**Road-running humanoid: product brief**

**Who and why**
- Our race team enters robot half-marathons on closed roads. It needs a two-legged, two-armed electric humanoid that runs untethered.
- 20 robots a year.

**Size and mass**
- 1.8 m tall, standing, sensors included.
- At most 520 mm wide with arms hanging, so that handlers can run beside it.
- At most 55 kg with its battery.

**Running loads (from the control team)**
- Knee: 340 N m peak, 142 N m rms.
- Hip pitch: 250 N m peak.
- Ankle pitch: 130 N m peak, 54 N m rms.
- Hip and knee swing at up to 550°/s.
- Knee folds to 120°; ankle pitches ±25°.
- Footfall: three times body weight.
- The hands carry nothing.

**Energy**
- 48 V, 1 kW on average, 0.7 h between battery changes.
- Battery changed at the roadside without tools; worn shoes changed with hand tools.

**Environment**
- Dry asphalt, air up to 30 °C.

**Must carry**
- Laser scanner, 70 mm across and 62 mm high, with a clear view at least 100° to either side of straight ahead.
- Positioning antenna, 130 mm across and 46 mm high, with open sky above.

**Safety and handling**
- Stops by a button on the body and by radio, and never restarts by itself.
- May sink when stopped, without damaging its joints.
- Hangs from the team's gantry by two cords at the shoulders.

**Maker**
- A small-series robotics firm with its own machine shop and assembly bench. Regular suppliers cover castings, forgings, composites, sheet metal, machining, grinding, printing, moulding, gears, motors, heat treatment, finishing and circuit boards.

## Design

**What a stride asks**

I start at the road. My mass sum comes to 63 kg, and three times that weight is some 1.85 kN on one foot. The joint torques are given, so the hard part is producing 340 N m at the knee and still swinging it at 550°/s.

Each leg gets six axes: roll, yaw and pitch at the hip, then the knee, then pitch and roll at the ankle. Without yaw the robot can't follow a bend, and without ankle roll it stands on the shoe's edge on a cambered road. Each arm gets four. The hands carry nothing, so wrists, waist and neck stay fixed. That makes twenty drives.

For gearing I weigh 100:1 strain-wave sets against low-ratio planetaries. At 3600 rpm, 100:1 gives 216°/s, which is too slow. Two planetary stages at 34:1 give 636°/s, and reflect (100/34)² = 8.7 times less rotor inertia to the leg. So every drive is a frameless motor in a turned 6061 housing, with a bought planetary set, a crossed-roller output bearing and its driver board under the rear cover. There are five sizes:

| Drive | Count | Ratio | Rated / peak |
|---|---|---|---|
| Hip roll, hip pitch | 4 | 30.7 | 125 / 349 N m |
| Knee | 2 | 34 | 164 / 387 N m |
| Hip yaw | 2 | 30.7 | 36 / 102 N m |
| Ankle | 4 | 60 | 30 / 85 N m |
| Arm | 8 | 36 | 15 / 42 N m |

**Keeping mass away from the feet**

A knee drive on the knee axis is the simplest layout, but it swings 400 mm below the hip. I put it 140 mm below, which cuts its inertia about the hip by (400/140)² = 8. A rod then works a lever on the shin. Crank and lever are both 45 mm, so the linkage is a parallelogram and the knee gets the drive's torque one to one.

The rod force does change with the bend. In stance, bent 47.5 to 82°, the effective lever is at least 40.9 mm, and the rod pulls 340/0.0409 = 8.3 kN. Its weakest section, the two 4.5 × 12 mm sides of an eye, then has 77 MPa, and 157 at the 17 kN allowed near straight. 7075 yields near 500, but the eye's notch and fatigue have to be worked out. With the footfall added, the two knee bearings share 10 kN, against 9.6 kN static each. They stand equally far from the rod's plane.

The thigh is a box: a 24 mm deep milled plate outboard, a 6 mm cover inboard, and 49 mm between them for crank and rod. The crank's pin is held at both ends, by the crank and by a cheek whose stub runs in the cover, so the rod doesn't tilt the drive's bearing. The knee motor stands outboard in the running air.

For the ankle, one drive for pitch alone would have to give 130 N m, and my 58 mm drive peaks at 85. The next size that manages it is 124 mm across, on a shin 42 mm thick. So two small drives sit one above the other in the shin, and two rods run to the heel. Pulling together they pitch the foot with 170 N m; pulling against each other they roll it. The rods are 38 mm apart, so at 130 N m of pitch each drive has 20 N m spare, which leaves 2 × 20 × 19/54 = 14 N m for roll. That is the price of a slim shin: under 1.85 kN it balances a load less than 8 mm off the foot's middle. Whether a camber asks more stays open until the control team says.

**Hips between two plates**

The roll drive bolts to the pelvis's rear plate. A roll axis hung on that drive alone would put every footfall on its output bearing as a tilting moment. Instead the drive turns a cradle whose front pin runs in a ball bearing in a second plate. With the foot landing under the body's middle, roll needs 1.85 kN × 75 mm = 139 N m, within the 349 peak.

The yaw drive stands in the cradle. A hanger below it carries the pitch drive, inboard of the thigh, so the leg's plane lies only 30 mm outside the yaw axis. The yaw bearing sees about 350 N m of tilt and bears 672.

An arm of about 3.5 kg held level, its centre 0.3 m out, needs 10 N m at the shoulder, against 15 rated.

**Made twenty at a time**

At this volume I avoid tooling. Thighs, shins, cradles and foot brackets are milled from 7075; cast aluminium has roughly half its strength, and the bearing seats would need milling anyway. Drive housings and arm tubes are turned from 6061. Torso frames, shelves and sheet panels are laser-cut. The arm shells are printed in PA12 and carry no drive: aluminium links inside them take the load and lead the heat away. Axles and the ankle cross are 42CrMo4.

Only the foam soles and rubber treads get moulds. For the plate above the sole I consider carbon laminate, but 6 mm of rolled 7075 will do. With the toe loaded 150 mm ahead of the ankle, 130 N m means 0.87 kN, acting 109 mm past the bracket's edge. That is 94 N m on a section about 90 × 6 mm, or 175 MPa, so I keep that area free of holes. The stress comes and goes, ±88 MPa about a mean of 88, where polished 7075-T6 endures about ±130. The plate's anodising lowers that, so its fatigue is to be tested.

**Power, leads and stopping**

A bought 48 V, 15 Ah pack slides in at the front and plugs itself in. Two thumb screws lock it. Each large drive has its own 60 A fuse. Each leg has one trunk with its power pairs and bus, gripped at both ends of every moving loop. The shin's lead never enters the space where crank and rod work.

The button or the radio drops a latching relay, which opens the main contactor until the computer resets it. The drives have no brakes, so the robot sinks, and each knee lands on a rubber buffer at 135°.

**Putting it together**

Drives are built and calibrated first. The roll drives go on the rear plate, then cradles, yaw drives, spine and front plate. The deck with the torso frames closes the pelvis. Pitch drives and finished legs follow, then shelves, shoulder plates, mast, panels and arms, and the battery last. A shoe comes off by four M4 screws.

**Against the brief**

- Height: met, 932 + 145 + 723 = 1800 mm.
- Width: met, 457 mm over the knee drives. The curled fingers clear the thighs only with the arms held about 5° out, which makes it about 490 mm.
- Mass: **missed**. My sum is about 63 kg, 15% over. If the stride torques were set for 55 kg, the knee's 340 N m becomes 389, just above its 387 peak, and the ankles' 54 rms becomes 62, above their 60 rated. Lightening the legs comes first. The hip roll drives, with 349 N m for a need of 139, must become a new size between theirs and the yaw drive's, which gives only 102 and is about 2 kg lighter. That saves under 4 kg on the pair, so thighs, shins, pelvis and torso frames must get thinner too; whether it all comes to 8 kg has to be worked out.
- Knee torque: rms met, 164 against 142 N m. The 340 N m peak holds from about 10° of bend to full fold. **Missed near straight**: the lever shrinks to 13.9 mm and the rod would pull 24 kN, more than the bearings take. So the controller holds the rod to 17 kN, which with the footfall's 1.85 kN stays within the two bearings' 19.2 kN, and leaves 236 N m with the knee straight. That spares the bearings only 2% for shock, so a lower limit or larger bearings must be settled before release.
- Hip pitch: met, 349 N m. Its heating in a run is to be tested.
- Ankle pitch: met, 170 N m peak and 60 rated for the pair.
- Swing speed: met unloaded, 704°/s at the hip and 636 at the knee; under load, to be tested. The 60 A drivers give the knee its 340 N m only up to 400°/s, so the control team must say whether it needs more.
- Travel: knee met, 135°. Ankle met at ±29°, but only with roll near zero; the roll left at 25° for a camber has to be worked out. With an arm fully back, its hand would strike the pelvis's rear plate once the shoulder yaws 4° inward, so the controller keeps that yaw outward there; the stride has it 8° outward.
- Footfall: the knee bearings hold in stance by the sum above. The yaw bearing, with the thrust added to its tilt, and the whole leg are to be tested.
- Run time: **missed** at 63 kg. 720 Wh/1 kW = 0.72 h, but the extra mass will cost power, and 15% more leaves 0.63 h. Even at 55 kg, 0.72 h leaves 3% for ageing and unusable charge, so the pack's maker must state what it really gives. Unless the weight comes off, the pack must grow to at least 17 Ah, about 0.5 kg heavier and 13 mm taller; only 5 mm are free above it, so the shelf there must move up. To be tested.
- Battery and shoe changes: met, thumb screws and four M4 screws.
- Heat at 30 °C: to be tested, above all a knee holding torque at rest, when one phase may carry the whole current.
- Scanner: met. The nearest mast post stands 118° round on the left. The antenna is the highest piece.
- Stop circuit: button and radio met in layout. **Missed on restarting**: only the computer keeps the robot from starting again by itself. A reset button on the back, in series with the computer's reset line, must leave the restart to a person's hand; its place and its lead have to be worked out. The sinking is to be tested, since only the knees have buffers.
- Gantry: a boss on each shoulder plate takes half the weight, 310 N: 22 MPa of shear and some 13 of pull in its M5 screw, of grade 10.9. Met.
- Volume: met without tooling, apart from the shoe moulds.

Other weak spots: a bare sensor board on each thigh rules out rain. The dowel holes in the bought gear carriers are inspected on receipt. The cradle's pocket leaves a thin sliver at its rear wall, and thighs and shins still have square edges. These can cut a handler, so they must be milled round, which costs machine time. The copper on the smaller driver boards still has to be worked out for their phase currents, up to 26 A.

The model that follows doesn't have the reset button, the round edges, a cradle without the sliver, the smaller hip roll drives, the thinner structure or the larger pack yet. It can't be released before the restart, the edges and the knee bearings' margin are put right, because people run beside it. The weight, the run time and the knee's torque near straight hold it up too, unless you can accept a heavier robot, a shorter run and that torque limit: can you?

design.py (build123d, millimetres) builds the pieces and their assembly, and ends with product, the parts list, where each made piece names the folder of its shop programs. Part 1 of 5:

FILE: design.py
"""A running humanoid of 1.8 m with twenty axes: six in each leg, four in each arm. It faces +x, and its left is +y."""

import math
from collections import defaultdict
from functools import cache
from types import SimpleNamespace as Sizes

from build123d import *


# ---------------------------------------------------------------- skeleton
HIP_Y = 75  # roll and yaw axes, from the middle
HIP_DROP = 145  # roll axis to pitch axis
THIGH, SHIN, ANKLE_HEIGHT = 400, 455, 77
LEG_Y = 30  # shin's middle plane, outboard of the yaw axis
SHOULDER_X, SHOULDER_Y, SHOULDER_Z = 3, 170, 444  # from the middle between the roll axes
UPPER_ARM, FOREARM = 290, 232  # to the elbow, and on to the wrist

# The stride, in degrees from the upright stance; a positive pitch swings a limb backward.
PELVIS_HEIGHT, LEAN = 918.1, 3.5
POSE = {
    "right": {"hip roll": 0, "hip yaw": 0, "hip pitch": 11.5, "knee": 47.5, "ankle pitch": 25, "ankle roll": 0, "shoulder pitch": -53.5, "shoulder roll": 4, "shoulder yaw": -3, "elbow": -84},
    "left": {"hip roll": 0, "hip yaw": 0, "hip pitch": -60.5, "knee": 59, "ankle pitch": -20, "ankle roll": 0, "shoulder pitch": 56, "shoulder roll": 5, "shoulder yaw": 8, "elbow": -76},
}
RANGE = {"hip roll": (-45, 45), "hip yaw": (-45, 45), "hip pitch": (-120, 57), "knee": (0, 135), "ankle pitch": (-29, 29), "ankle roll": (-20, 20),
         "shoulder pitch": (-150, 150), "shoulder roll": (-10, 120), "shoulder yaw": (-90, 90), "elbow": (-130, 0)}
SIDES = {"right": -1, "left": 1}

# ---------------------------------------------------------------- screws and fits
# Screws in metal are of grade 10.9 or better, and go in with thread locker. Threads
PITCH = {2: 0.4, 2.5: 0.45, 3: 0.5, 4: 0.7, 5: 0.8, 6: 1, 8: 1.25}
CLEARANCE = {2: 2.2, 2.5: 2.7, 3: 3.4, 4: 4.5, 5: 5.5, 6: 6.6, 8: 9}
CAP_HEAD = {2: 3.8, 2.5: 4.5, 3: 5.5, 4: 7, 5: 8.5, 6: 10, 8: 13}  # ISO 4762
HEX_KEY = {2: 1.5, 2.5: 2, 3: 2.5, 4: 3, 5: 4, 6: 5, 8: 6}
PRESS, REAMED_PRESS, BEARING_PRESS, SLIP = 0.04, 0.03, 0.02, 0.05  # on the diameter
BEARING_SHAFT, PILOT_FIT, DOWEL_FIT = 0.01, 0.02, 0.01  # a k5 shaft over its bearing's bore; the play of a pilot; a hole that takes an m6 dowel without play
DOWEL_SLIP = 0.03  # the play of dowels that lie far apart, and back up a screwed face
DOWEL_ZONE = 0.02  # the circle in which each hole's axis lies, where several close dowels go in at once
LEAD_IN = 0.5
CLAMP = 0.2  # left open behind a flange or cap, so that its screws squeeze the bearing ring
RECESS = 2  # a link sits this deep over a drive's output flange
BALL_BEARINGS = {"688": (8, 16, 5), "6901": (12, 24, 6), "6004": (20, 42, 12), "3004": (20, 42, 16)}

# ---------------------------------------------------------------- drives
BOARD_T, PAD_T, WASHER_T, SHIM_T = 1.6, 0.4, 0.3, 0.3
COVER_SCREW, SLEEVE_SCREW = (2, 20), 2.5  # thread and length; thread
STEM_D, MAGNET_T, RING_MAGNET_T = 3, 2, 2.5
GEAR_GAP, MOTOR_SOCKET_T = 0.3, 4.3
ROTOR_SHAFT, ROTOR_SHIM_T = 0.005, 0.6  # a j5 sun shaft over the bore of its bearings, which have C3 clearance; the shim between the rear one and the bell
RING_PILOT, RING_RIM, RING_DOWEL_DEPTH, NOSE_THREAD = 4, 4.75, 5, 4.5  # the ring gear's pilot, and its rim from the pitch circle in modules; how far its dowel and the nose's screws enter the housing
RING_SLOT = 0.4  # the ring gear's dowel holes are radial slots, so much longer than wide

# body: across the contacts, along them, and deep; entry: how far the plug goes in; grip: how far it stands out; pins: place along the socket, and hole in the board
XT60 = Sizes(socket="Power socket", plug="Straight plug", body=(8.4, 15.6, 18), entry=7.5, grip=16, lying=True, pins=((3.6, 2.7), (-3.6, 2.7)))
JST_GH = Sizes(socket="Bus socket", plug="Bus plug", body=(4.3, 8.3, 4.1), entry=3, grip=3, lying=True, pins=[(1.25 * (k - 1.5), 0) for k in range(4)])
XT30 = Sizes(socket="Drive socket", plug="Angled plug", body=(6, 16, 10), entry=5.5, grip=6.5, lying=False, pins=((-5.5, 1.9), (-0.5, 1.9), (4, 0.9), (6, 0.9)))
NANO_FIT = Sizes(socket="Arm socket", plug="Arm plug", body=(5.5, 16.1, 10.7), entry=7, grip=7, lying=True, pins=[(2.5 * (k - 2.5), 1.2) for k in range(6)])
PIN_ROW, TAIL, TAIL_ROOM, PLUG_NECK = 2, 1, 1.7, 5  # a lying socket's pins from its back; their length beyond the board, and the pocket under them; an angled plug's outlet


def drive_sizes(**given):
    """Stacks a drive from its output bearing back to its cover."""
    d = Sizes(**given)
    d.front, d.rear = given.get("front", d.name), given.get("rear", d)
    d.side_plug = d.connector is XT60
    d.ratio = math.prod(1 + d.ring_teeth / sun for sun, _, _ in d.stages)
    d.gain = d.ratio * 0.975 ** len(d.stages)
    d.out = d.plate + 1 + RECESS
    d.face = d.joint - d.ring_flange
    d.gear_front = d.bearing_front - d.bearing[2]
    d.carrier_rear = d.gear_front - d.web - 0.5
    d.gear_rear = d.gear_front - 1 - sum(face + d.web + GEAR_GAP for _, _, face in d.stages)
    d.bulkhead = d.gear_rear - d.bulkhead_t
    d.stack_front = d.bulkhead - 1 - d.winding
    d.stack_rear = d.stack_front - d.stack
    d.winding_rear = d.stack_rear - d.winding
    d.cover_front = d.stack_rear + 5
    d.board_top = d.winding_rear - d.board_room
    d.floor = d.board_top - BOARD_T - (WASHER_T if d.side_plug else PAD_T)
    d.back = d.floor - d.floor_t
    d.cover_rim = d.cover_front + 2 * COVER_SCREW[0] - COVER_SCREW[1]
    d.cover_pcd = (d.rear_od + d.stator) / 2
    d.bell_rear = d.stack_rear - 3
    d.bell_web = d.bell_rear + 4
    d.sleeve_rear = d.bell_web + ROTOR_SHIM_T
    d.shaft, d.shaft_bearing_od, d.shaft_bearing_t = BALL_BEARINGS[d.shaft_bearing]
    d.sleeve = d.shaft_bearing_od + 4
    d.sleeve_flange = min(d.bulkhead_t, 3)
    d.ring_bore = d.module * d.ring_teeth
    d.hub_front = d.gear_front + d.hub
    d.carrier_seat = d.carrier_rear + 0.5 + d.carrier[3]
    d.magnet_rear = d.board_top + 2.4
    d.ring_magnet_rear = d.board_top + 2.8
    d.stem = d.out - 1 - d.magnet_rear - MAGNET_T
    return d


# At peak torque no mesh of the five reducers has more than 1250 MPa on its flanks, or 400 MPa at its roots.
LARGE_FRAME = dict(od=124, rear_od=124, plate=10, pilot=105, nose=10, joint=-12, ring_flange=2.5, flange=78, seal=(88, 4), small=2.5,
                   bearing=(70, 100, 13), bearing_pitch=84.2, bearing_front=5.5, bulkhead_t=3.5, module=0.75, ring_teeth=120, web=2, hub=5, hollow=42, lightening=7.8,
                   stator=115, winding=5.5, gap_d=87, rotor_bore=72, rim=2.8, slots=24, poles=28, shaft_bearing="6901",
                   mount=(8, 4, 115, 30), pin=(5, 28), ring_dowel=(5, 16), output=(8, 6, 60, 13.5), dowel=(1, 6, 12), carrier=(4, 6, 56, 16), carrier_dowel=(6, 12), carrier_fit=DOWEL_SLIP, nose_screw=16,
                   board=108, phases=(-50, -45.5, 18), phase_pin=(3.5, 5), board_room=9, floor_t=3.2, connector=XT60)
LARGE = drive_sizes(name="Large", **LARGE_FRAME, stages=((18, 3, 7), (40, 5, 10)), core=22, stack=25, torque=4.3, peak=12, rpm=3600)
# A run asks 142 N m rms of the knee, and 340 at peak. Its longer motor is wound for the same driver; the output stage's sun is profile-shifted, for planets of 42 teeth.
KNEE = drive_sizes(name="Knee", front="Large", rear=LARGE, **LARGE_FRAME, stages=((18, 3, 7), (35, 5, 12)), core=18, stack=30, torque=5.1, peak=12, rpm=3600)
# The yaw drive's bearing takes the hip's pitch and roll torques as a tilting moment: 350 of the 672 N m that it bears.
MEDIUM = drive_sizes(name="Medium", od=92, rear_od=80, plate=7, pilot=76, nose=3, joint=-18, ring_flange=2, flange=60, seal=(70, 4), small=2,
                     bearing=(50, 80, 13), bearing_pitch=64.3, bearing_front=-1.5, bulkhead_t=3, module=0.6, ring_teeth=120, stages=((18, 3, 4), (40, 5, 5)), web=2, hub=5, hollow=24, core=16, lightening=0,
                     stator=70, stack=18, winding=5, gap_d=51, rotor_bore=40, rim=2, slots=18, poles=20, shaft_bearing="6901",
                     mount=(12, 3, 86, 30), pin=(3, 30), ring_dowel=(3, 12), output=(8, 5, 46, 9), dowel=(1, 5, 12), carrier=(4, 6, 38, 20), carrier_dowel=(5, 12), carrier_fit=DOWEL_SLIP, nose_screw=20,
                     board=64, phases=(-29, -22.5, 16.5), phase_pin=(2, 3), board_room=5, floor_t=2.4, connector=XT30, torque=1.25, peak=3.5, rpm=3000)
SMALL_FRAME = dict(od=58, rear_od=58, plate=6, pilot=41, nose=2.5, joint=-12.5, ring_flange=1.5, flange=30, seal=(37, 3), small=2,
                   bearing=(25, 41, 8), bearing_pitch=32.7, bearing_front=-1.5, bulkhead_t=2.5, module=0.5, ring_teeth=72, web=1.5, hub=3.5, hollow=0, core=5.8, lightening=5.8,
                   stator=50, winding=4, gap_d=35, rotor_bore=26, rim=1.6, slots=18, poles=20, shaft_bearing="688",
                   mount=(8, 3, 50, 25), pin=(3, 24), ring_dowel=(3, 12), output=(6, 3, 24, 7), dowel=(3, 3, 8), carrier=(3, 3, 18, 16), carrier_dowel=(4, 10), carrier_fit=DOWEL_FIT, nose_screw=16,
                   board=45, phases=(-19.5, -16, 10), phase_pin=(1.5, 2.4), board_room=5, floor_t=2.4)
SMALL = drive_sizes(name="Small", **SMALL_FRAME, stages=((24, 3, 2.5), (36, 6, 2.5), (36, 6, 6)), stack=15, connector=NANO_FIT, torque=0.45, peak=1.28, rpm=3800)
# A run asks 54 N m rms of the ankle's pair of drives, and 130 at peak.
ANKLE = drive_sizes(name="Ankle", front="Small", **SMALL_FRAME, stages=((18, 3, 3), (24, 4, 7), (36, 6, 14)), stack=18, connector=XT30, torque=0.54, peak=1.54, rpm=5100)
DRIVE_SIZES = (LARGE, KNEE, MEDIUM, SMALL, ANKLE)
# stages, from the motor on: the sun's teeth, the number of planets, and their face width; front: the size whose nose, output bearing and flange it shares; rear: the size whose cover and board it shares
# mount, carrier: count, thread, circle, screw length; pin: diameter and length of the dowel through housing, ring gear, nose and link; output: count, thread, circle, depth; dowel: count, diameter, length
# hub: how far the carrier enters the output bearing; hollow, core: the bores of that hub and of the webs; lightening: the holes in the rim; carrier_fit: the play of the carrier's dowels in the output flange;
# phases: x of the middle and outer pads, and their pitch; phase_pin: diameters of a motor's pin and of its socket

# ---------------------------------------------------------------- helpers
X, Y, Z = Vector(1, 0, 0), Vector(0, 1, 0), Vector(0, 0, 1)
CUT, KEEP = Mode.SUBTRACT, Mode.INTERSECT
BELOW, ABOVE = (Align.CENTER, Align.CENTER, Align.MAX), (Align.CENTER, Align.CENTER, Align.MIN)


def at(point, out=Z, toward=None):
    """A place whose z axis points out of the work."""
    out = Vector(out)
    return Plane(tuple(point), x_dir=toward if toward is not None else (Z if abs(out.X) > 0.9 else X), z_dir=out).location


def polar(r, angle):
    return r * math.cos(math.radians(angle)), r * math.sin(math.radians(angle))


def heading(angle):
    """A direction in the side view, so many degrees up from ahead."""
    x, z = polar(1, angle)
    return x, 0, z


def ring_of(count, pcd, z, start=0.0, frame=Location()):
    return [frame * Pos(*polar(pcd / 2, start + 360 * k / count), z) for k in range(count)]


def belt(*circles):
    """The outline round circles (x, y, r), taken anticlockwise and joined by tangents; a negative r is a hollow."""
    ends = []
    for (x0, y0, r0), (x1, y1, r1) in zip(circles, circles[1:] + circles[:1]):
        out = math.atan2(y1 - y0, x1 - x0) - math.acos((r0 - r1) / math.hypot(x1 - x0, y1 - y0))
        normal = Vector(math.cos(out), math.sin(out))
        ends.append((Vector(x0, y0) + normal * r0, Vector(x1, y1) + normal * r1, Vector(-normal.Y, normal.X)))
    edges = []
    for (a, b, way), (c, _, _) in zip(ends, ends[1:] + ends[:1]):
        if (b - a).length > 1e-6:
            edges.append(Edge.make_line(a, b))
        if (c - b).length > 1e-6:
            edges.append(Edge.make_tangent_arc(b, way, c))
    return Face(Wire(edges))


def rounded(*corners, r=0.0):
    """A polygon with round corners; a corner may give its own radius as a third number."""
    if sum(a[0] * b[1] - a[1] * b[0] for a, b in zip(corners, corners[1:] + corners[:1])) < 0:
        corners = corners[::-1]
    circles = []
    for before, here, after in zip(corners[-1:] + corners[:-1], corners, corners[1:] + corners[:1]):
        p, radius = Vector(*here[:2]), here[2] if len(here) > 2 else r
        a, b = (Vector(*before[:2]) - p).normalized(), (Vector(*after[:2]) - p).normalized()
        centre = p + (a + b) * (radius / a.cross(b).length) if radius else p
        circles.append((centre.X, centre.Y, math.copysign(radius, b.cross(a).Z)))
    return belt(*circles)


def symmetric(*half):
    """Corners of an outline's right half, and their mirror images."""
    return (*half, *((-c[0], *c[1:]) for c in half[::-1] if c[0]))


def pad(u0, u1, v0, v1, r=0.0):
    return rounded((u0, v0), (u1, v0), (u1, v1), (u0, v1), r=r)


def disc(r, u=0.0, v=0.0):
    return Face(Wire.make_circle(r, Plane((u, v, 0))))


def arc_slot(u, v, r, width, start, end):
    """A slot with round ends along an arc about (u, v)."""
    outer, inner = ([Vector(u, v) + Vector(*polar(r + side * width / 2, a)) for a in (start, (start + end) / 2, end)] for side in (1, -1))
    return Face(Wire([Edge.make_three_point_arc(*outer), Edge.make_tangent_arc(outer[2], polar(1, end + 90), inner[2]),
                      Edge.make_three_point_arc(*inner[::-1]), Edge.make_tangent_arc(inner[0], polar(1, start - 90), outer[0])]))


def upright(face, z0, z1, mode=Mode.ADD):
    """Extrudes a plan (x, y)."""
    extrude(Plane.XY.offset(z0) * face, z1 - z0, dir=Z, mode=mode)


def across(face, y0, y1, mode=Mode.ADD):
    """Extrudes a side view (x, z)."""
    extrude(Plane.XZ.offset(-y0) * face, y1 - y0, dir=Y, mode=mode)


def lengthwise(face, x0, x1, mode=Mode.ADD):
    """Extrudes a front view (y, z)."""
    extrude(Plane.YZ.offset(x0) * face, x1 - x0, dir=X, mode=mode)


def half_section(*corners):
    """A turned section from corners (diameter, z); a third number chamfers that corner."""
    points = []
    for before, here, after in zip(corners[-1:] + corners[:-1], corners, corners[1:] + corners[:1]):
        a, p, b = (Vector(c[0] / 2, 0, c[1]) for c in (before, here, after))
        points += [p + (a - p).normalized() * here[2], p + (b - p).normalized() * here[2]] if len(here) > 2 else [p]
    return Face(Wire.make_polygon(points))


def turned(*corners, mode=Mode.ADD):
    revolve(half_section(*corners), Axis.Z, mode=mode)


def bored(places, d, depth):
    with Locations(*places):
        Cylinder(d / 2, depth, align=BELOW, mode=CUT)


def tapped(places, m, depth):
    """A blind thread, drilled two pitches deeper."""
    bored(places, m, depth)
    bored(places, m - PITCH[m], depth + 2 * PITCH[m])


def reamed(places, d, depth):
    """A blind reamed hole, drilled a little deeper."""
    bored(places, d, depth)
    bored(places, round(d - 0.2, 1) if d < 13 else round(4 * d - 1) / 4, depth + 0.8)


def counterbored(seats, m, grip, sunk=0.0):
    """Clearance holes under the heads' seats, and counterbores over them."""
    bored(seats, CLEARANCE[m], grip)
    if sunk:
        bored([seat * Pos(0, 0, sunk) for seat in seats], CAP_HEAD[m] + 0.6, sunk)


def countersunk(places, m, depth):
    bored(places, CLEARANCE[m], depth)
    with Locations(*places):
        Cone(0, 1.12 * m, 1.12 * m, align=BELOW, mode=CUT)


def seat(place, d, depth):
    """A bore with a lead-in."""
    bored([place], d, depth)
    with Locations(place):
        Cone(d / 2, d / 2 + LEAD_IN, LEAD_IN, align=BELOW, mode=CUT)


def mirrored(left):
    with BuildPart() as right:
        mirror(left, Plane.XZ)
    return right.part


def tube(outer, inner, z0, z1, edge=0.0):
    with BuildPart() as ring:
        turned(*((*c, edge) if edge and c[0] else c for c in ((inner, z0), (outer, z0), (outer, z1), (inner, z1))))
    return ring.part


# ---------------------------------------------------------------- standard parts
def hex_socket(m, top, depth, key=None):
    upright(rounded(*(polar((key or HEX_KEY[m]) / math.sqrt(3), 60 * k) for k in range(6))), top - depth, top, CUT)


def make_cap_screw(m, length):
    with BuildPart() as screw:
        turned((0, -length), (m, -length, 0.12 * m), (m, 0), (CAP_HEAD[m], 0), (CAP_HEAD[m], m, 0.1 * m), (0, m))
        hex_socket(m, m, 0.55 * m)
    return screw.part


def make_button_screw(m, length):
    with BuildPart() as screw:
        turned((0, -length), (m, -length, 0.12 * m), (m, 0), (1.9 * m, 0), (1.9 * m, 0.1 * m), (1.5 * m, 0.37 * m), (0.8 * m, 0.55 * m), (0, 0.55 * m))
        hex_socket(m, 0.55 * m, 0.33 * m, 0.62 * m)
    return screw.part


def make_countersunk_screw(m, length):
    with BuildPart() as screw:
        turned((0, -length), (m, -length, 0.12 * m), (m, -0.62 * m), (2.24 * m, 0), (0, 0))
        hex_socket(m, 0, 0.4 * m, 0.64 * m)
    return screw.part


def make_tapping_screw(d, length):
    with BuildPart() as screw:
        turned((0, -length), (0.2 * d, -length), (d, 0.8 * d - length), (d, 0), (1.9 * d, 0), (1.9 * d, 0.48 * d), (1.25 * d, 0.83 * d), (0, 0.83 * d))
        for u, v in ((0.5 * d, 0.1 * d), (0.1 * d, 0.5 * d)):
            upright(pad(-u, u, -v, v), 0.4 * d, d, CUT)
    return screw.part


def nut(m, flats, thick):
    with BuildPart() as part:
        upright(rounded(*(polar(flats / math.sqrt(3), 60 * k) for k in range(6))), 0, thick)
        turned((m, 0), (flats, 0), (1.2 * flats, 0.06 * flats), (1.2 * flats, thick - 0.06 * flats), (flats, thick), (m, thick), mode=KEEP)
    return part.part


def make_fan_nut():
    return nut(3, 5.5, 4)


CLIP_BAND, CLIP_HALF, CLIP_NUT_SEAT = 0.8, 4.5, 3  # a P-clip's band; and the nylon between a clip and its nut
FEED_D, BRANCH_D, LOOP_D, TRUNK_D = 7, 5, 11, 13  # leads: to a large drive or a shin, to a yaw or ankle drive, to a thigh, and to a whole leg


def clip_eye(d):
    """Where a P-clip holds its lead, from its screw; the lead runs along x."""
    return Pos(0, d / 2 + 7.5, d / 2 + CLIP_BAND)


def make_p_clip(d):
    _, tab, eye = clip_eye(d).position
    with BuildPart() as clip:
        lengthwise(disc(eye, tab, eye) + pad(-5, tab, 0, 2 * CLIP_BAND), -CLIP_HALF, CLIP_HALF)
        lengthwise(disc(d / 2, tab, eye), -CLIP_HALF, CLIP_HALF, CUT)
        counterbored([Pos(0, 0, 2 * CLIP_BAND)], 4, 2 * CLIP_BAND)
    return clip.part


def make_clip_nut():
    return nut(4, 7, 3.2)


def clip_nut_pocket(place):
    """Cuts the screw hole and the nut's hexagon under a P-clip that sits on nylon."""
    bored([place], CLEARANCE[4], CLIP_NUT_SEAT)
    extrude(place * Pos(0, 0, -CLIP_NUT_SEAT) * rounded(*(polar(4.2, 60 * k) for k in range(6))), -5, mode=CUT)


def make_dowel(d, length):
    return tube(d, 0, 0, length, 0.3)


def inner_ring_od(name):
    # A ball bearing is drawn as its two rings, without balls and seals
    bore, od, _ = BALL_BEARINGS[name]
    return bore + 0.32 * (od - bore)


def make_inner_ring(name):
    bore, _, width = BALL_BEARINGS[name]
    with BuildPart() as ring:
        turned((bore, 0, 0.3), (inner_ring_od(name), 0), (inner_ring_od(name), width), (bore, width, 0.3))
    return ring.part


def make_outer_ring(name):
    _, od, width = BALL_BEARINGS[name]
    inside = inner_ring_od(name) + 0.4
    with BuildPart() as ring:
        turned((inside, 0), (od, 0, 0.3), (od, width, 0.3), (inside, width))
    return ring.part


FAN_SIDE, FAN_T, FAN_PITCH, FAN_BORE, FAN_HUB = 50, 10, 40, 47.2, 25
FAN_SCREWS = ring_of(4, FAN_PITCH * math.sqrt(2), FAN_T, 45)


def make_fan_frame():
    with BuildPart() as frame:
        upright(pad(-FAN_SIDE / 2, FAN_SIDE / 2, -FAN_SIDE / 2, FAN_SIDE / 2, 4), 0, FAN_T)
        upright(disc(FAN_BORE / 2), 0, FAN_T, CUT)
        upright(disc(FAN_HUB / 2), 0, 2)
        for k in range(3):
            upright(Rot(0, 0, 120 * k) * pad(0, FAN_BORE / 2 + 0.5, -1.5, 1.5), 0, 2)
        upright(disc(1.5), 0, FAN_T - 2)  # spindle
        bored(FAN_SCREWS, 4.3, FAN_T)
    return frame.part


def make_fan_rotor():
    with BuildPart() as rotor:
        turned((3.06, 2.2), (FAN_HUB, 2.2), (FAN_HUB, FAN_T - 0.5, 1), (0, FAN_T - 0.5), (0, FAN_T - 1.9), (3.06, FAN_T - 1.9))
        with Locations(*(place * Rot(35, 0, 0) for place in ring_of(7, 34, 5.9))):
            Box(11, 10, 0.8)
    return rotor.part


# ================================================================ drives
def mount_screws(d, frame=Location()):
    count, m, pcd, _ = d.mount
    return ring_of(count, pcd, d.plate - m - 0.4, 180 / count, frame)


def mount_pin(d, z):
    return Pos(d.mount[2] / 2, 0, z)


def ring_dowel(d, z):
    return Rot(0, 0, 180) * mount_pin(d, z)


def nose_screws(d):
    return ring_of(2, d.mount[2], d.face + d.nose_screw - NOSE_THREAD, 90)


def lightening_holes(d, z):
    """In a rim that is wide enough, between its screws and its dowels."""
    taken = [p.position for p in moved_to([*mount_screws(d), *nose_screws(d), mount_pin(d, z), ring_dowel(d, z)], z)]
    return [p for p in ring_of(4 * d.mount[0], (d.od + d.bearing[1]) / 2, z) if d.lightening and min((p.position - q).length for q in taken) > d.lightening]


def cover_screws(d):
    return ring_of(12, d.cover_pcd, d.cover_rim)[1:] if d.side_plug else ring_of(4, d.cover_pcd, d.cover_rim, 45)


def board_screws(d):
    """The large board is also held between its three half bridges, and behind its sockets."""
    rim = [Pos(*polar(d.board / 2 - 4, s * a), d.board_top) for a in ((45, 135, 166.5) if d.side_plug else (90,)) for s in (1, -1)]
    return rim + [Pos(24, 0, d.board_top)] * d.side_plug


def output_screws(d, grip, frame=Location()):
    count, _, pcd, _ = d.output
    return ring_of(count, pcd, d.out + grip, 180 / count, frame)


def output_dowels(d, z, frame=Location()):
    return ring_of(d.dowel[0], d.output[2], z, frame=frame)


def carrier_screws(d, z):
    return ring_of(d.carrier[0], d.carrier[2], z, 180 / d.carrier[0])


def carrier_dowels(d, z, frame=Location()):
    """Three, between the carrier's screws."""
    return ring_of(d.carrier[0], d.carrier[2], z, frame=frame)[-3:]


def sleeve_screws(d):
    return ring_of(3, d.sleeve + 6.5, d.gear_rear, 60)


def turned_over(places, z):
    return [Pos(p.position.X, p.position.Y, z) * Rot(180, 0, 0) for p in places]


def moved_to(places, z):
    return [Pos(p.position.X, p.position.Y, z) for p in places]


def sockets(d):
    """A socket's origin is the middle of its back, and it opens toward +z. The large drive's two lie at the board's edge; the others are on the board's back."""
    r, under = d.board / 2, d.board_top - BOARD_T
    if d.side_plug:
        return [(c, at((r - inset - c.body[2], y, d.board_top + c.body[0] / 2), X)) for c, inset, y in ((XT60, 1.5, -4.5), (JST_GH, 2.5, 8.5))]
    return [(d.connector, at((r - 5.5, 0, under - d.connector.body[0] / 2), -X, -Z) if d.connector.lying else at((r - 9, 0, under), -Z))]


def socket_pins(c, place=Location()):
    """Where a socket's pins meet the board, pointing into it, each with its hole."""
    return [(place * (at((-c.body[0] / 2, y, PIN_ROW), -X) if c.lying else at((0, y, 0), -Z)), hole) for y, hole in c.pins]


def socket_window(d):
    """What pad and cover leave free: under the large socket's tails, round an upright socket, or along a lying one and the way of its plug."""
    c, place = sockets(d)[0]
    (x, y, _), half = place.position, c.body[1] / 2 + 1
    if d.side_plug:
        return pad(x + PIN_ROW - 4, x + PIN_ROW + 4, y - half, y + half, 3)
    if c.lying:
        return pad(x - c.body[2] - c.grip - c.entry - 1, x + 1, -half, half, 1.6)
    return pad(x - c.body[0] / 2 - 1, x + c.body[0] / 2 + 1, -half, half, 1.6)


def motor_pads(d):
    """Where the motor's three pins, and then its thermistor's pair, come down to the board."""
    middle, outer, pitch = d.phases
    return [(outer, pitch), (middle, 0), (outer, -pitch), (-6, 3.5 - d.board / 2)]


def mount_seat(d, frame):
    """Cuts what a plate needs to carry a drive: the pilot bore, the counterbored screw holes and the dowel hole."""
    seat(frame * Rot(180, 0, 0), d.pilot + SLIP, d.plate)
    counterbored(mount_screws(d, frame), d.mount[1], d.plate - d.mount[1] - 0.4, d.mount[1] + 0.4)
    bored([frame * mount_pin(d, d.plate)], d.pin[0] + 0.03, d.plate)


def output_seat(d, frame, grip, sunk=0.0):
    """Cuts what a link needs to sit on a drive's output: the pilot recess, the screw holes and the dowel holes."""
    seat(frame * Pos(0, 0, d.out - RECESS) * Rot(180, 0, 0), d.flange + SLIP, RECESS)
    counterbored(output_screws(d, grip, frame), d.output[1], grip, sunk)
    bored(output_dowels(d, d.out + grip + sunk, frame), d.dowel[1] + 0.03, grip + sunk)


def knurl(d, z0, z1, count):
    # The flutes of a straight knurl
    with Locations((0, 0, z0)), PolarLocations(d / 2, count):
        Box(0.4, 0.3, z1 - z0, align=ABOVE, mode=CUT)


def housing(d):
    """The ring gear's flange is bolted and dowelled to its face. The stator is bonded in behind its bulkhead, clocked by a jig in the cover's screw holes."""
    gear, stator, shoulder, pilot = d.bearing[1] + PILOT_FIT, d.stator + 0.05, d.stator - d.rim, d.sleeve + PILOT_FIT
    waist = [(d.od, d.bulkhead - 4, 0.3), (d.rear_od, d.bulkhead - 4)] if d.rear_od < d.od else []
    with BuildPart() as part:
        turned((gear, d.face, LEAD_IN), (d.od, d.face, 0.3), *waist, (d.rear_od, d.cover_front, 0.3), (stator, d.cover_front, 0.3), (stator, d.stack_front), (shoulder, d.stack_front),
               (shoulder, d.bulkhead), (pilot, d.bulkhead, 0.3), (pilot, d.gear_rear), (gear, d.gear_rear))
        tapped(moved_to(mount_screws(d), d.face), d.mount[1], d.mount[3] - mount_screws(d)[0].position.Z + d.face + 1.6)
        tapped(moved_to(nose_screws(d), d.face), d.small, NOSE_THREAD + 1)
        tapped(turned_over(cover_screws(d), d.cover_front), COVER_SCREW[0], 5.5)
        reamed([mount_pin(d, d.face)], d.pin[0] - 0.02, d.pin[1] + d.face - d.plate / 2)
        reamed([ring_dowel(d, d.face)], d.ring_dowel[0] - 0.02, RING_DOWEL_DEPTH)
        countersunk(sleeve_screws(d), SLEEVE_SCREW, d.bulkhead_t)
        if holes := lightening_holes(d, d.face):
            bored(holes, d.lightening, d.face - d.bulkhead - 2)
    return part.part


def nose(d):
    """Lies dry on the ring gear's flange, and takes its torque to the link through the mounting screws' clamp and the dowels. It holds the output bearing and the seal."""
    with BuildPart() as part:
        turned((d.seal[0], d.nose, 0.3), (d.pilot, d.nose, LEAD_IN), (d.pilot, 0), (d.od, 0, LEAD_IN), (d.od, d.joint, 0.3), (d.bearing[1] + PILOT_FIT, d.joint, LEAD_IN),
               (d.bearing[1] + PILOT_FIT, d.bearing_front), (d.seal[0], d.bearing_front))
        bored(moved_to(mount_screws(d), 0), CLEARANCE[d.mount[1]], -d.joint)
        counterbored(nose_screws(d), d.small, -d.joint, -nose_screws(d)[0].position.Z)
        bored([mount_pin(d, 0), ring_dowel(d, 0)], d.pin[0] + DOWEL_FIT, -d.joint)
        if holes := lightening_holes(d, d.joint):
            bored(turned_over(holes, d.joint), d.lightening, -d.joint - 2)
    return part.part


def bearing_shim(d):
    """Picked so that the nose, seated on the ring gear's flange, squeezes the outer ring by 0.03. Half of that is left when the drive is 70 K warmer."""
    return tube(d.bearing[1] - 0.1, d.ring_bore + 1, 0, SHIM_T)


def flange_shim(d):
    """Picked so that the flange, seated on the carrier's hub, squeezes the inner ring by 0.02."""
    return tube(d.flange - 0.2, d.bearing[0] + 0.1, 0, SHIM_T)


SCALLOP, SIDE_WINDOW = 3.2, 14  # half widths of the notches for the large cover's screws, and of the window for its plugs
SIDE_WINDOW_Z = (LARGE.board_top - 0.7, LARGE.board_top + XT60.body[0] + 1)


def scallop(d, screw, play=0.0):
    half, r = SCALLOP - play, d.cover_pcd / 2 + 0.8
    return Rot(0, 0, math.degrees(math.atan2(screw.position.Y, screw.position.X))) * belt((r, 0, half), (r + 4, 0, half))


def rear_cover(d):
    """Pilots on the stator's stack; the driver board lies on its floor, and plugs on to the motor as the cover closes."""
    centre, step, inside = d.cover_pcd - CAP_HEAD[COVER_SCREW[0]] - 0.6, d.winding_rear - 1, d.cover_pcd - 7.5
    outside = [(d.rear_od, d.back, 1)] if d.side_plug else [(centre, d.back, LEAD_IN), (centre, d.cover_rim), (d.rear_od, d.cover_rim, 0.3)]
    with BuildPart() as part:
        turned((0, d.back), *outside, (d.rear_od, d.cover_front, 0.3), (d.stator + 0.1, d.cover_front, 0.3), (d.stator + 0.1, step), (inside, step), (inside, d.floor), (0, d.floor))
        bored(turned_over(cover_screws(d), d.cover_rim), CLEARANCE[COVER_SCREW[0]], d.cover_front - d.cover_rim)
        bored(moved_to(board_screws(d), d.floor), 2, d.floor_t)
        if d.side_plug:
            for screw in cover_screws(d):
                upright(scallop(d, screw), d.back, d.cover_rim, CUT)
            lengthwise(pad(-SIDE_WINDOW, SIDE_WINDOW, *SIDE_WINDOW_Z, 1.6), d.board / 2 - 2, d.od / 2, CUT)
        upright(socket_window(d), d.floor - TAIL_ROOM if d.side_plug else d.back, d.floor, CUT)
    return part.part


GUARD_EAR, FORK = 5, 10  # the bus leaves a large drive's lead this far behind the power plug


def plug_clip(d):
    """The P-clip that takes a lead's pull, in line with its plug and just behind it."""
    c, place = sockets(d)[0]
    x, y, z = (place * plug_outlet(c)).position
    if d.side_plug:
        return at((x + FORK + 5, y, z), Z, -X) * clip_eye(FEED_D).inverse()
    return at((x - 6.5, y, z), -Z, X) * clip_eye(BRANCH_D).inverse()


def make_plug_guard():
    """A hood over a large drive's plugs, with an ear under each of the cover's two nearest screws. A lug keeps the power plug in, and a tongue carries the lead's clip."""
    d, screws, clip = LARGE, cover_screws(LARGE), plug_clip(LARGE)
    (x, y, _), top = (sockets(d)[0][1] * plug_outlet(XT60)).position, d.cover_rim + 12
    with BuildPart() as guard:
        upright(rounded((48, -38), (80, -25), (80, 25), (48, 38), r=4) - disc(d.od / 2 + 0.2), d.back, top)
        upright(pad(50, 81, -SIDE_WINDOW, SIDE_WINDOW) - pad(x + 0.3, x + 4, -SIDE_WINDOW, y - FEED_D / 2 - 0.5), d.board_top - 1, top, CUT)
        for s in SIDES.values():
            upright(rounded((63, s * 16.5), (78, s * 16.5), (78, s * 23.5), (56, s * 32.5), r=1.5), clip.position.Z, top, CUT)
        upright(pad(x + 6, clip.position.X + 6, -SIDE_WINDOW - 3, SIDE_WINDOW + 3, 3), d.back, clip.position.Z)
        clip_nut_pocket(clip)
        for screw in (screws[0], screws[-1]):
            upright(scallop(d, screw, 0.3), d.cover_rim - GUARD_EAR, d.cover_rim)
            bored([screw], 2.4, GUARD_EAR)
    return guard.part


def plug_strap(d):
    """Lies on the cover under two of its screws. Its hood keeps the angled plug in, and its pedestal carries the lead's clip."""
    (c, socket), clip, ears = sockets(d)[0], plug_clip(d), turned_over([cover_screws(d)[0], cover_screws(d)[-1]], d.cover_rim - GUARD_EAR)
    (x, _, under), (u, v, pedestal), (w, l, deep) = socket.position, clip.position, c.body
    plug, roof = pad(x - w / 2 - PLUG_NECK - 0.3, x + w / 2 + 0.3, -l / 2 - 0.3, l / 2 + 0.3), under - deep - c.grip - 0.2
    first, last = ((p.position.X, p.position.Y, 3.4) for p in ears)
    with BuildPart() as strap:
        for *centre, r in (first, last):
            upright(disc(r, *centre), d.back, d.cover_rim)
        upright(disc(d.cover_pcd / 2 - 2), d.back, d.cover_rim, CUT)
        upright(belt(first, (u, 0, 5), last), d.cover_rim - GUARD_EAR - 2, d.back)
        upright(pad(x - w / 2 - 3, x + w / 2 + 2, -l / 2 - 2, l / 2 + 2, 1), roof - 1.6, d.back)
        upright(pad(u - 5.5, u + 5.5, -4, v + 5.5, 2), pedestal, d.back)
        upright(plug, roof, d.back, CUT)
        clip_nut_pocket(clip)
        counterbored(ears, COVER_SCREW[0], GUARD_EAR, 2)
    return strap.part


def output_flange(d):
    """Its spigot is screwed and dowelled face to face to the carrier's hub, inside the bearing; so the screws' force stays in solid metal."""
    spigot, shoulder, floor = d.bearing[0] - PILOT_FIT, d.bearing_front + SHIM_T, d.out - 8
    middle = [(d.hollow, d.hub_front, 0.3), (d.hollow, floor), (0, floor)] if d.hollow else [(0, d.hub_front)]
    with BuildPart() as part:
        turned((0, d.out), (d.flange, d.out, LEAD_IN), (d.flange, shoulder, 0.3), (spigot, shoulder), (spigot, d.hub_front, LEAD_IN), *middle)
        tapped(output_screws(d, 0), d.output[1], d.output[3])
        reamed(output_dowels(d, d.out), d.dowel[1] - 0.02, d.dowel[2] - 3)
        counterbored(carrier_screws(d, d.carrier_seat), d.carrier[1], d.carrier_seat - d.hub_front, d.out - d.carrier_seat)
        reamed(turned_over(carrier_dowels(d, 0), d.hub_front), d.carrier_dowel[0] + d.carrier_fit, d.carrier_dowel[1] / 2 + 0.5)
        bored([Pos(0, 0, d.out)], STEM_D + 0.03, d.out - d.hub_front)  # room for the retaining compound
    return part.part


def bearing_sleeve(d):
    """Screwed to the bulkhead, it reaches into the rotor and holds both of its bearings."""
    bore, flange = d.shaft_bearing_od - 0.015, d.bulkhead - d.sleeve_flange
    front, rear = d.gear_rear - d.shaft_bearing_t, d.sleeve_rear + d.shaft_bearing_t
    with BuildPart() as part:
        turned((bore, d.gear_rear, 0.3), (d.sleeve, d.gear_rear, 0.3), (d.sleeve, d.bulkhead), (d.sleeve + 12, d.bulkhead), (d.sleeve + 12, flange, 0.2), (d.sleeve, flange),
               (d.sleeve, d.sleeve_rear, 0.3), (bore, d.sleeve_rear, 0.3), (bore, rear), (bore - 2, rear), (bore - 2, front), (bore, front))
        bored(moved_to(sleeve_screws(d), d.bulkhead), SLEEVE_SCREW, d.sleeve_flange)
    return part.part


def rotor_bell(d):
    """Its hub is pressed over the sun shaft's knurl, and holds the ring magnet just over the board."""
    outer, inner, front, hub = d.rotor_bore - 0.04, d.rotor_bore - 3.4, d.stack_front + 2, d.shaft - 2 - REAMED_PRESS
    magnet_seat = d.ring_magnet_rear + RING_MAGNET_T
    with BuildPart() as part:
        turned((inner, front), (outer, front, 0.3), (outer, d.bell_rear + 1), (outer + 3, d.bell_rear + 1), (outer + 3, d.bell_rear), (d.shaft + 6, d.bell_rear), (d.shaft + 6, magnet_seat),
               (d.shaft + 1, magnet_seat), (d.shaft + 1, d.ring_magnet_rear, 0.2), (hub, d.ring_magnet_rear), (hub, d.bell_web, 0.3), (inner, d.bell_web))
    return part.part


def rotor_shim(d):
    """Picked so that the bell, seated on the sun shaft's shoulder, leaves the rotor 0.05 of end play. It touches the inner ring only."""
    return tube(d.shaft + 2, d.shaft + 0.1, 0, ROTOR_SHIM_T)


def encoder_stem(d):
    """Brings the output's angle back to the board, through the hollow sun shaft."""
    return tube(STEM_D, 0, 0, d.stem)


def thermal_pad(d):
    """The large board stands on washers in the pad's holes, which squeeze the pad by a quarter."""
    with BuildPart() as part:
        upright(disc(d.board / 2), 0, PAD_T)
        bored(moved_to(board_screws(d), PAD_T), 5.4 if d.side_plug else 2.4, PAD_T)
        upright(socket_window(d), 0, PAD_T, CUT)
    return part.part


def make_board_washer():
    return tube(5, CLEARANCE[2], 0, WASHER_T)


def driver_board(d):
    with BuildPart() as part:
        upright(disc(d.board / 2), 0, BOARD_T)
        bored(moved_to(board_screws(d), BOARD_T), CLEARANCE[2], BOARD_T)
        for place, hole in socket_pins(*sockets(d)[0]):
            bored(moved_to([place], BOARD_T), hole, BOARD_T)
    return part.part


def stator(d):
    with BuildPart() as part:
        turned((d.gap_d, d.stack_rear), (d.stator, d.stack_rear, 0.3), (d.stator, d.stack_front, 0.3), (d.gap_d, d.stack_front))
        with Locations((0, 0, d.stack_rear)), PolarLocations(d.gap_d / 2, d.slots):
            Box(2.4, 1.2, d.stack, align=ABOVE, mode=CUT)  # slot mouths
    return part.part


def windings(d):
    outer, inner, edge = d.stator - 2 * d.rim, d.gap_d + 2.6, 0.3 * d.winding
    with BuildPart() as part:
        for root, way in ((d.stack_front, 1), (d.stack_rear, -1)):
            tip = root + way * d.winding
            turned((inner, root), (outer, root), (outer, tip, edge), (inner, tip, edge))
            with Locations((0, 0, tip)), PolarLocations((outer + inner) / 4, d.slots):
                Box((outer - inner) / 2 + 2, 1, 1.5 * d.winding, mode=CUT)  # between the coils
        *phases, (x, y) = motor_pads(d)
        for place, pin in [(p, d.phase_pin[0]) for p in phases] + [((x + aside, y), 0.5) for aside in (-1, 1)]:
            upright(disc(pin / 2, *place), d.board_top + 1, d.stack_rear)  # potted in with the coils
    return part.part


def phase_socket(d):
    pin, outer = d.phase_pin
    top = d.board_room - 0.7
    with BuildPart() as part:
        turned((0, 0), (outer, 0), (outer, top), (pin, top, 0.3), (pin, 0.5), (0, 0.5))
    return part.part


def make_thermistor_socket():
    with BuildPart() as part:
        upright(pad(-2, 2, -1, 1), 0, MOTOR_SOCKET_T)
        for aside in (-1, 1):
            bored([Pos(aside, 0, MOTOR_SOCKET_T)], 0.5, MOTOR_SOCKET_T - 0.5)
    return part.part


def rotor(d):
    outer, rear, front = d.gap_d - 1.2, d.stack_rear - 2, d.stack_front + 2
    with BuildPart() as part:
        turned((d.rotor_bore, rear, 0.3), (outer, rear), (outer, front), (d.rotor_bore, front))
        with Locations((0, 0, rear)), PolarLocations(outer / 2, d.poles):
            Box((outer - d.rotor_bore) / 2, 0.5, front - rear, align=ABOVE, mode=CUT)  # between the magnets
    return part.part


def ring_gear(d):
    """Its flange lies between housing and nose, under all the mounting screws and on two dowels. Its pilots centre it; the dowels only keep it from turning, and the warm housing moves them outward in their slots."""
    pilot, rim, front, rear = d.bearing[1], d.ring_bore + 2 * RING_RIM * d.module, d.gear_front - SHIM_T, d.gear_rear + GEAR_GAP
    half = (d.pin[0] + DOWEL_FIT) / 2
    with BuildPart() as part:
        turned((d.ring_bore, rear), (rim, rear, 0.3), (rim, d.face - RING_PILOT - 1), (pilot, d.face - RING_PILOT), (pilot, d.face), (d.od, d.face, 0.2), (d.od, d.joint, 0.2), (pilot, d.joint),
               (pilot, front, 0.3), (d.ring_bore, front))
        for places, hole in ((mount_screws(d), CLEARANCE[d.mount[1]]), (nose_screws(d), CLEARANCE[d.small])):
            bored(moved_to(places, d.joint), hole, d.ring_flange)
        for place in (mount_pin(d, 0), ring_dowel(d, 0)):
            upright(place * belt((-RING_SLOT / 2, 0, half), (RING_SLOT / 2, 0, half)), d.face, d.joint, CUT)
        if holes := lightening_holes(d, d.joint):
            bored(holes, d.lightening, d.ring_flange)
    return part.part


def planet_set(d):
    # The carriers, with their planets and the later suns; the teeth of the bought set are drawn as their pitch circles
    low, hub = d.gear_rear + 0.8, d.bearing[0] - PILOT_FIT
    first_carrier = low + d.stages[0][2]
    with BuildPart() as part:
        for k, (teeth, count, face) in enumerate(d.stages):
            sun, top, last = d.module * teeth, low + face, k == len(d.stages) - 1
            orbit, planet = (d.ring_bore + sun) / 2, (d.ring_bore - sun) / 2 - 0.4
            upright(disc(max(d.flange / 2, orbit / 2 + 2.5) if last else orbit / 2 + 2.5), top, d.gear_front if last else top + d.web)
            if k:
                upright(disc(sun / 2 - 0.2) - disc(sun / 2 - 4), low - GEAR_GAP, top)
            with Locations(*ring_of(count, orbit, top)):
                Cylinder(planet / 2, face, align=BELOW)
            if planet > 20:  # large planets are webbed between rim and hub
                for place in ring_of(count, orbit, 0):
                    upright(place * (disc(planet / 2 - 3.5) - disc(7)), low, top - 3, CUT)
            low = top + d.web + GEAR_GAP
        turned((d.hollow, d.gear_front), (hub, d.gear_front), (hub, d.hub_front, LEAD_IN), (d.hollow, d.hub_front))  # the output bearing's journal; the web beyond it is its shoulder
        bored(carrier_screws(d, d.hub_front), d.carrier[1], d.hub_front - d.carrier_rear)
        bored(carrier_dowels(d, d.hub_front), d.carrier_dowel[0] - 0.02, d.carrier_dowel[1] / 2)
        bored([Pos(0, 0, d.hub_front)], d.core, d.hub_front - first_carrier)
    return part.part

def sun_shaft(d):
    """It ends short of the stem's magnet, which its steel would shield."""
    teeth, _, face = d.stages[0]
    sun, root, collar, bore, end = d.module * teeth, d.gear_rear + 0.5, inner_ring_od(d.shaft_bearing) - 0.2, STEM_D + 0.6, d.magnet_rear + MAGNET_T + 1.5
    journal = d.shaft + ROTOR_SHAFT
    with BuildPart() as part:
        turned((bore, root + face), (sun, root + face), (sun, root), (collar, root), (collar, d.gear_rear), (journal, d.gear_rear), (journal, d.bell_web, 0.2),
               (d.shaft - 2, d.bell_web), (d.shaft - 2, end, 0.2), (bore, end))
        knurl(d.shaft - 2, end, d.bell_web - 0.5, 2 * d.shaft)
    return part.part


def roller_track(d):
    return d.bearing_pitch, 0.12 * (d.bearing[1] - d.bearing[0]), (d.bearing_front + d.gear_front) / 2


def output_outer_ring(d):
    pitch, h, z = roller_track(d)
    with BuildPart() as part:
        turned((pitch + 0.5, d.gear_front), (d.bearing[1], d.gear_front, 0.4), (d.bearing[1], d.bearing_front, 0.4), (pitch + 0.5, d.bearing_front),
               (pitch + 0.5, z + h), (pitch + 0.5 + 2 * h, z), (pitch + 0.5, z - h))
    return part.part


def output_inner_ring(d):
    # The row of crossed rollers is one ridge on this ring
    pitch, h, z = roller_track(d)
    with BuildPart() as part:
        turned((d.bearing[0], d.gear_front, 0.4), (pitch - 0.5, d.gear_front), (pitch - 0.5, z - h), (pitch, z - h), (pitch + 2 * h, z), (pitch, z + h), (pitch - 0.5, z + h),
               (pitch - 0.5, d.bearing_front), (d.bearing[0], d.bearing_front, 0.4))
    return part.part


def lip_seal(d):
    od, top, low = d.seal[0], d.nose, d.nose - d.seal[1]
    with BuildPart() as part:
        turned((od, low, 0.3), (od, top), (d.flange + 1, top), (d.flange, low + 1), (d.flange, low + 0.4), (d.flange + 2, low + 0.4), (d.flange + 2.6, top - 1), (od - 2, top - 1), (od - 2, low))
    return part.part


def ring_magnet(d):
    """Four poles leave no field on the axis, where the output's angle is read."""
    return tube(d.shaft + 6, d.shaft + 1.05, 0, RING_MAGNET_T)


def make_stem_magnet():
    return tube(STEM_D, 0, 0, MAGNET_T)


def make_socket(c, tails=True):
    # Keyed by one cut corner; the contacts inside are left undrawn
    w, l, deep = c.body
    with BuildPart() as part:
        upright(pad(-w / 2, w / 2, -l / 2, l / 2, 0 if c.lying else 1.6), 0, deep)
        upright(plug_nose(c), deep - c.entry, deep, CUT)
        for place, hole in socket_pins(c):
            if tails and hole:
                with Locations(place):
                    Cylinder(hole / 2 - 0.1, BOARD_T + TAIL, align=ABOVE)
    return part.part


def plug_nose(c):
    u, v = c.body[0] / 2 - 0.8, c.body[1] / 2 - 0.8
    return rounded((-u, -v), (u, -v), (u, v - 1.5), (u - 1.5, v), (-u, v))


def make_plug(c):
    """The plug of a lying socket is straight; that of an upright one is angled."""
    w, l, deep = c.body
    with BuildPart() as part:
        upright(plug_nose(c), deep - c.entry, deep)
        upright(pad(0.2 - w / 2 if c.lying else -w / 2 - PLUG_NECK, w / 2, -l / 2, l / 2, 1), deep, deep + c.grip)
    return part.part


def plug_outlet(c):
    """Where the cable leaves a plug, along z."""
    return Pos(0, 0, c.body[2] + c.grip) if c.lying else at((-c.body[0] / 2 - PLUG_NECK, 0, c.body[2] + c.grip / 2), -X)


def make_large_housing():
    return housing(LARGE)


def make_large_nose():
    return nose(LARGE)


def make_large_rear_cover():
    return rear_cover(LARGE)


def make_large_output_flange():
    return output_flange(LARGE)


def make_large_bearing_sleeve():
    return bearing_sleeve(LARGE)


def make_large_rotor_bell():
    return rotor_bell(LARGE)


def make_large_encoder_stem():
    return encoder_stem(LARGE)


def make_large_thermal_pad():
    return thermal_pad(LARGE)


def make_large_driver_board():
    return driver_board(LARGE)


def make_knee_housing():
    return housing(KNEE)


def make_knee_bearing_sleeve():
    return bearing_sleeve(KNEE)


def make_knee_rotor_bell():
    return rotor_bell(KNEE)


def make_knee_encoder_stem():
    return encoder_stem(KNEE)


def make_medium_housing():
    return housing(MEDIUM)


def make_medium_nose():
    return nose(MEDIUM)


def make_medium_rear_cover():
    return rear_cover(MEDIUM)


def make_medium_output_flange():
    return output_flange(MEDIUM)


def make_medium_bearing_sleeve():
    return bearing_sleeve(MEDIUM)


def make_medium_rotor_bell():
    return rotor_bell(MEDIUM)


def make_medium_encoder_stem():
    return encoder_stem(MEDIUM)


def make_medium_thermal_pad():
    return thermal_pad(MEDIUM)


def make_medium_driver_board():
    return driver_board(MEDIUM)


def make_medium_plug_strap():
    return plug_strap(MEDIUM)


def make_small_housing():
    return housing(SMALL)


def make_small_nose():
    return nose(SMALL)


def make_small_rear_cover():
    return rear_cover(SMALL)


def make_small_output_flange():
    return output_flange(SMALL)


def make_small_bearing_sleeve():
    return bearing_sleeve(SMALL)


def make_small_rotor_bell():
    return rotor_bell(SMALL)


def make_small_encoder_stem():
    return encoder_stem(SMALL)


def make_small_thermal_pad():
    return thermal_pad(SMALL)


def make_small_driver_board():
    return driver_board(SMALL)


def make_ankle_housing():
    return housing(ANKLE)


def make_ankle_rear_cover():
    return rear_cover(ANKLE)


def make_ankle_bearing_sleeve():
    return bearing_sleeve(ANKLE)


def make_ankle_rotor_bell():
    return rotor_bell(ANKLE)


def make_ankle_encoder_stem():
    return encoder_stem(ANKLE)


def make_ankle_thermal_pad():
    return thermal_pad(ANKLE)


def make_ankle_driver_board():
    return driver_board(ANKLE)


def make_ankle_plug_strap():
    return plug_strap(ANKLE)


# ================================================================ pelvis and hips
# The origin lies between the roll axes
PANEL_T, DOOR_T = 1.5, 2
FRAME_X, FRAME_T, FRAME_LEG = (-92, 55), 10, 85  # rear faces of the torso's two frames, and the middle of their legs
FRAME_WAIST, FRAME_CHEST = 93, 116
WAIST, TORSO_REAR, TORSO_FRONT = FRAME_WAIST + PANEL_T, FRAME_X[0] - PANEL_T, 75
DECK_Z = (64, 74)
REAR_PLATE_X, FRONT_PLATE_X = (-80, -70), (58, 72)
SPINE, SPINE_Z, SKIRT_Z = 9, 14, 50
YAW_FACE = -38  # mounting face of the yaw drive
CRADLE_HALF, CRADLE_TOP, CRADLE_FRONT = MEDIUM.od / 2 + 5, 18, 57
PIVOT_BEARING = "6004"
PIVOT_D, PIVOT_OD, PIVOT_T = BALL_BEARINGS[PIVOT_BEARING]
PIVOT_SHAFT, PIVOT_SHOULDER, CAP_D, CAP_T = PIVOT_D + BEARING_SHAFT, 36, 46, 4.5
ROLL_MOUNT = at((REAR_PLATE_X[0], 0, 0), X)  # from the roll axis
YAW_MOUNT = at((0, 0, YAW_FACE), -Z)  # its lead leaves rearward
PITCH_FACE = 41  # mounting face of the pitch drive, outboard of the yaw axis
PITCH_MOUNT = at((0, PITCH_FACE, 0), Y, heading(247.5))  # from the pitch axis; its plugs point down and back, where yaw doesn't swing their guard toward the other hip
HANGER_Z = (74, HIP_DROP + YAW_FACE - MEDIUM.out + RECESS)  # over the pitch axis
HANGER_HALF, HANGER_OUTER, RING_R = 42, PITCH_FACE + LARGE.plate, 68
HANGER_SCREWS = [Pos(x, y, HANGER_Z[0] + 9) for x in (-32, 32) for y in (33, 45)]
DECK_SCREWS = {"rear": [Pos(sum(REAR_PLATE_X) / 2, y, DECK_Z[0] + 4.5) for y in (-36, -12, 12, 36)], "front": [Pos(sum(FRONT_PLATE_X) / 2, y, DECK_Z[0] + 4.5) for y in (-60, -25, 25, 60)]}
DECK_SCREWS["spine"] = [Pos(x, 0, DECK_Z[0] + 4.5) for x in (-30, 18)]
SPINE_SCREWS = {end: [at((x, 0, z), out) for z in (30, 48)] for end, x, out in (("rear", REAR_PLATE_X[0], -X), ("front", FRONT_PLATE_X[1] - 6.5, X))}
# Dowels in both ends of the spine put each front bearing in line with its roll drive; two more square the pitch ring on its hanger
LINK_DOWEL, DOWEL_DEPTH = (5, 12), 6.5
SPINE_DOWELS = {end: [at((x, 0, z), out) for z in (19.5, 58.5)] for end, x, out in (("rear", REAR_PLATE_X[1], -X), ("front", FRONT_PLATE_X[0], X))}
HANGER_DOWELS = [Pos(x, 32, HANGER_Z[0]) for x in (-21, 21)]
HIP_SHIM = 0.5  # picked from a set, so that the two bearings of a cradle don't strain against each other
TRUNK_CLIPS = [at((x, 22, z), -X, -Z) for x, z in ((TORSO_REAR, sum(DECK_Z) / 2), (REAR_PLATE_X[0], -49))]  # their screws: at the waist, and just above the trunk's fork
FRAME_SCREWS = [at((x + FRAME_T / 2, y, DECK_Z[0] + 5.4), -Z) for x in FRAME_X for y in (-FRAME_LEG, FRAME_LEG)]
RAIL_Y, RAIL_W, RAIL_X = 76, 10, (-78, 52)  # the battery's rails
RAIL_SCREWS = [Pos(x, 0, RAIL_W - 4.4) for x in (-55, 30)]


def dowel_holes(places, pressed):
    """Blind holes for dowels at a joint face: pressed into the piece that the places point out of, and slipped into the one that they point into."""
    reamed([p if pressed else p * Rot(180, 0, 0) for p in places], LINK_DOWEL[0] + (-0.02 if pressed else 0.02), DOWEL_DEPTH)


def make_pelvis_deck():
    x0, x1 = REAR_PLATE_X[1], FRONT_PLATE_X[0]
    with BuildPart() as deck:
        upright(pad(TORSO_REAR, TORSO_FRONT, -WAIST, WAIST, 4), *DECK_Z)
        for s in SIDES.values():
            upright(pad(x0, x1 - 8, s * (WAIST - 4), s * WAIST), SKIRT_Z, DECK_Z[0])
            upright(pad(-65, 53, s * SPINE, s * (RAIL_Y - 5), 8), *DECK_Z, CUT)
            upright(pad(-48, 23, s * (RAIL_Y - 2), s * (WAIST - 5.5), 7.4), DECK_Z[0], DECK_Z[1] - 3, CUT)
            tapped([flipped(TRUNK_CLIPS[0], s)], 4, 8.5)
        counterbored([p for row in DECK_SCREWS.values() for p in row], 5, 4.5, 5.5)
        counterbored(FRAME_SCREWS, 5, 4.6, 5.4)
        bored([Pos(p.position.X, s * (RAIL_Y + RAIL_W / 2), DECK_Z[1]) for p in RAIL_SCREWS for s in SIDES.values()], 4, DECK_Z[1] - DECK_Z[0])
    return deck.part


def make_pelvis_spine():
    x0, x1 = REAR_PLATE_X[1], FRONT_PLATE_X[0]
    with BuildPart() as spine:
        across(pad(x0, x1, SPINE_Z, DECK_Z[0]), -SPINE, SPINE)
        for s in SIDES.values():
            across(pad(x0 + 18, x1 - 18, SPINE_Z + 3, DECK_Z[0] - 13, 8), s * 1.5, s * SPINE, CUT)
        tapped([at((x, 0, p.position.Z), way) for x, way in ((x0, -X), (x1, X)) for p in SPINE_SCREWS["rear"]], 6, 14)
        tapped(moved_to(DECK_SCREWS["spine"], DECK_Z[0]), 5, 9)
        dowel_holes(SPINE_DOWELS["rear"] + SPINE_DOWELS["front"], True)
    return spine.part
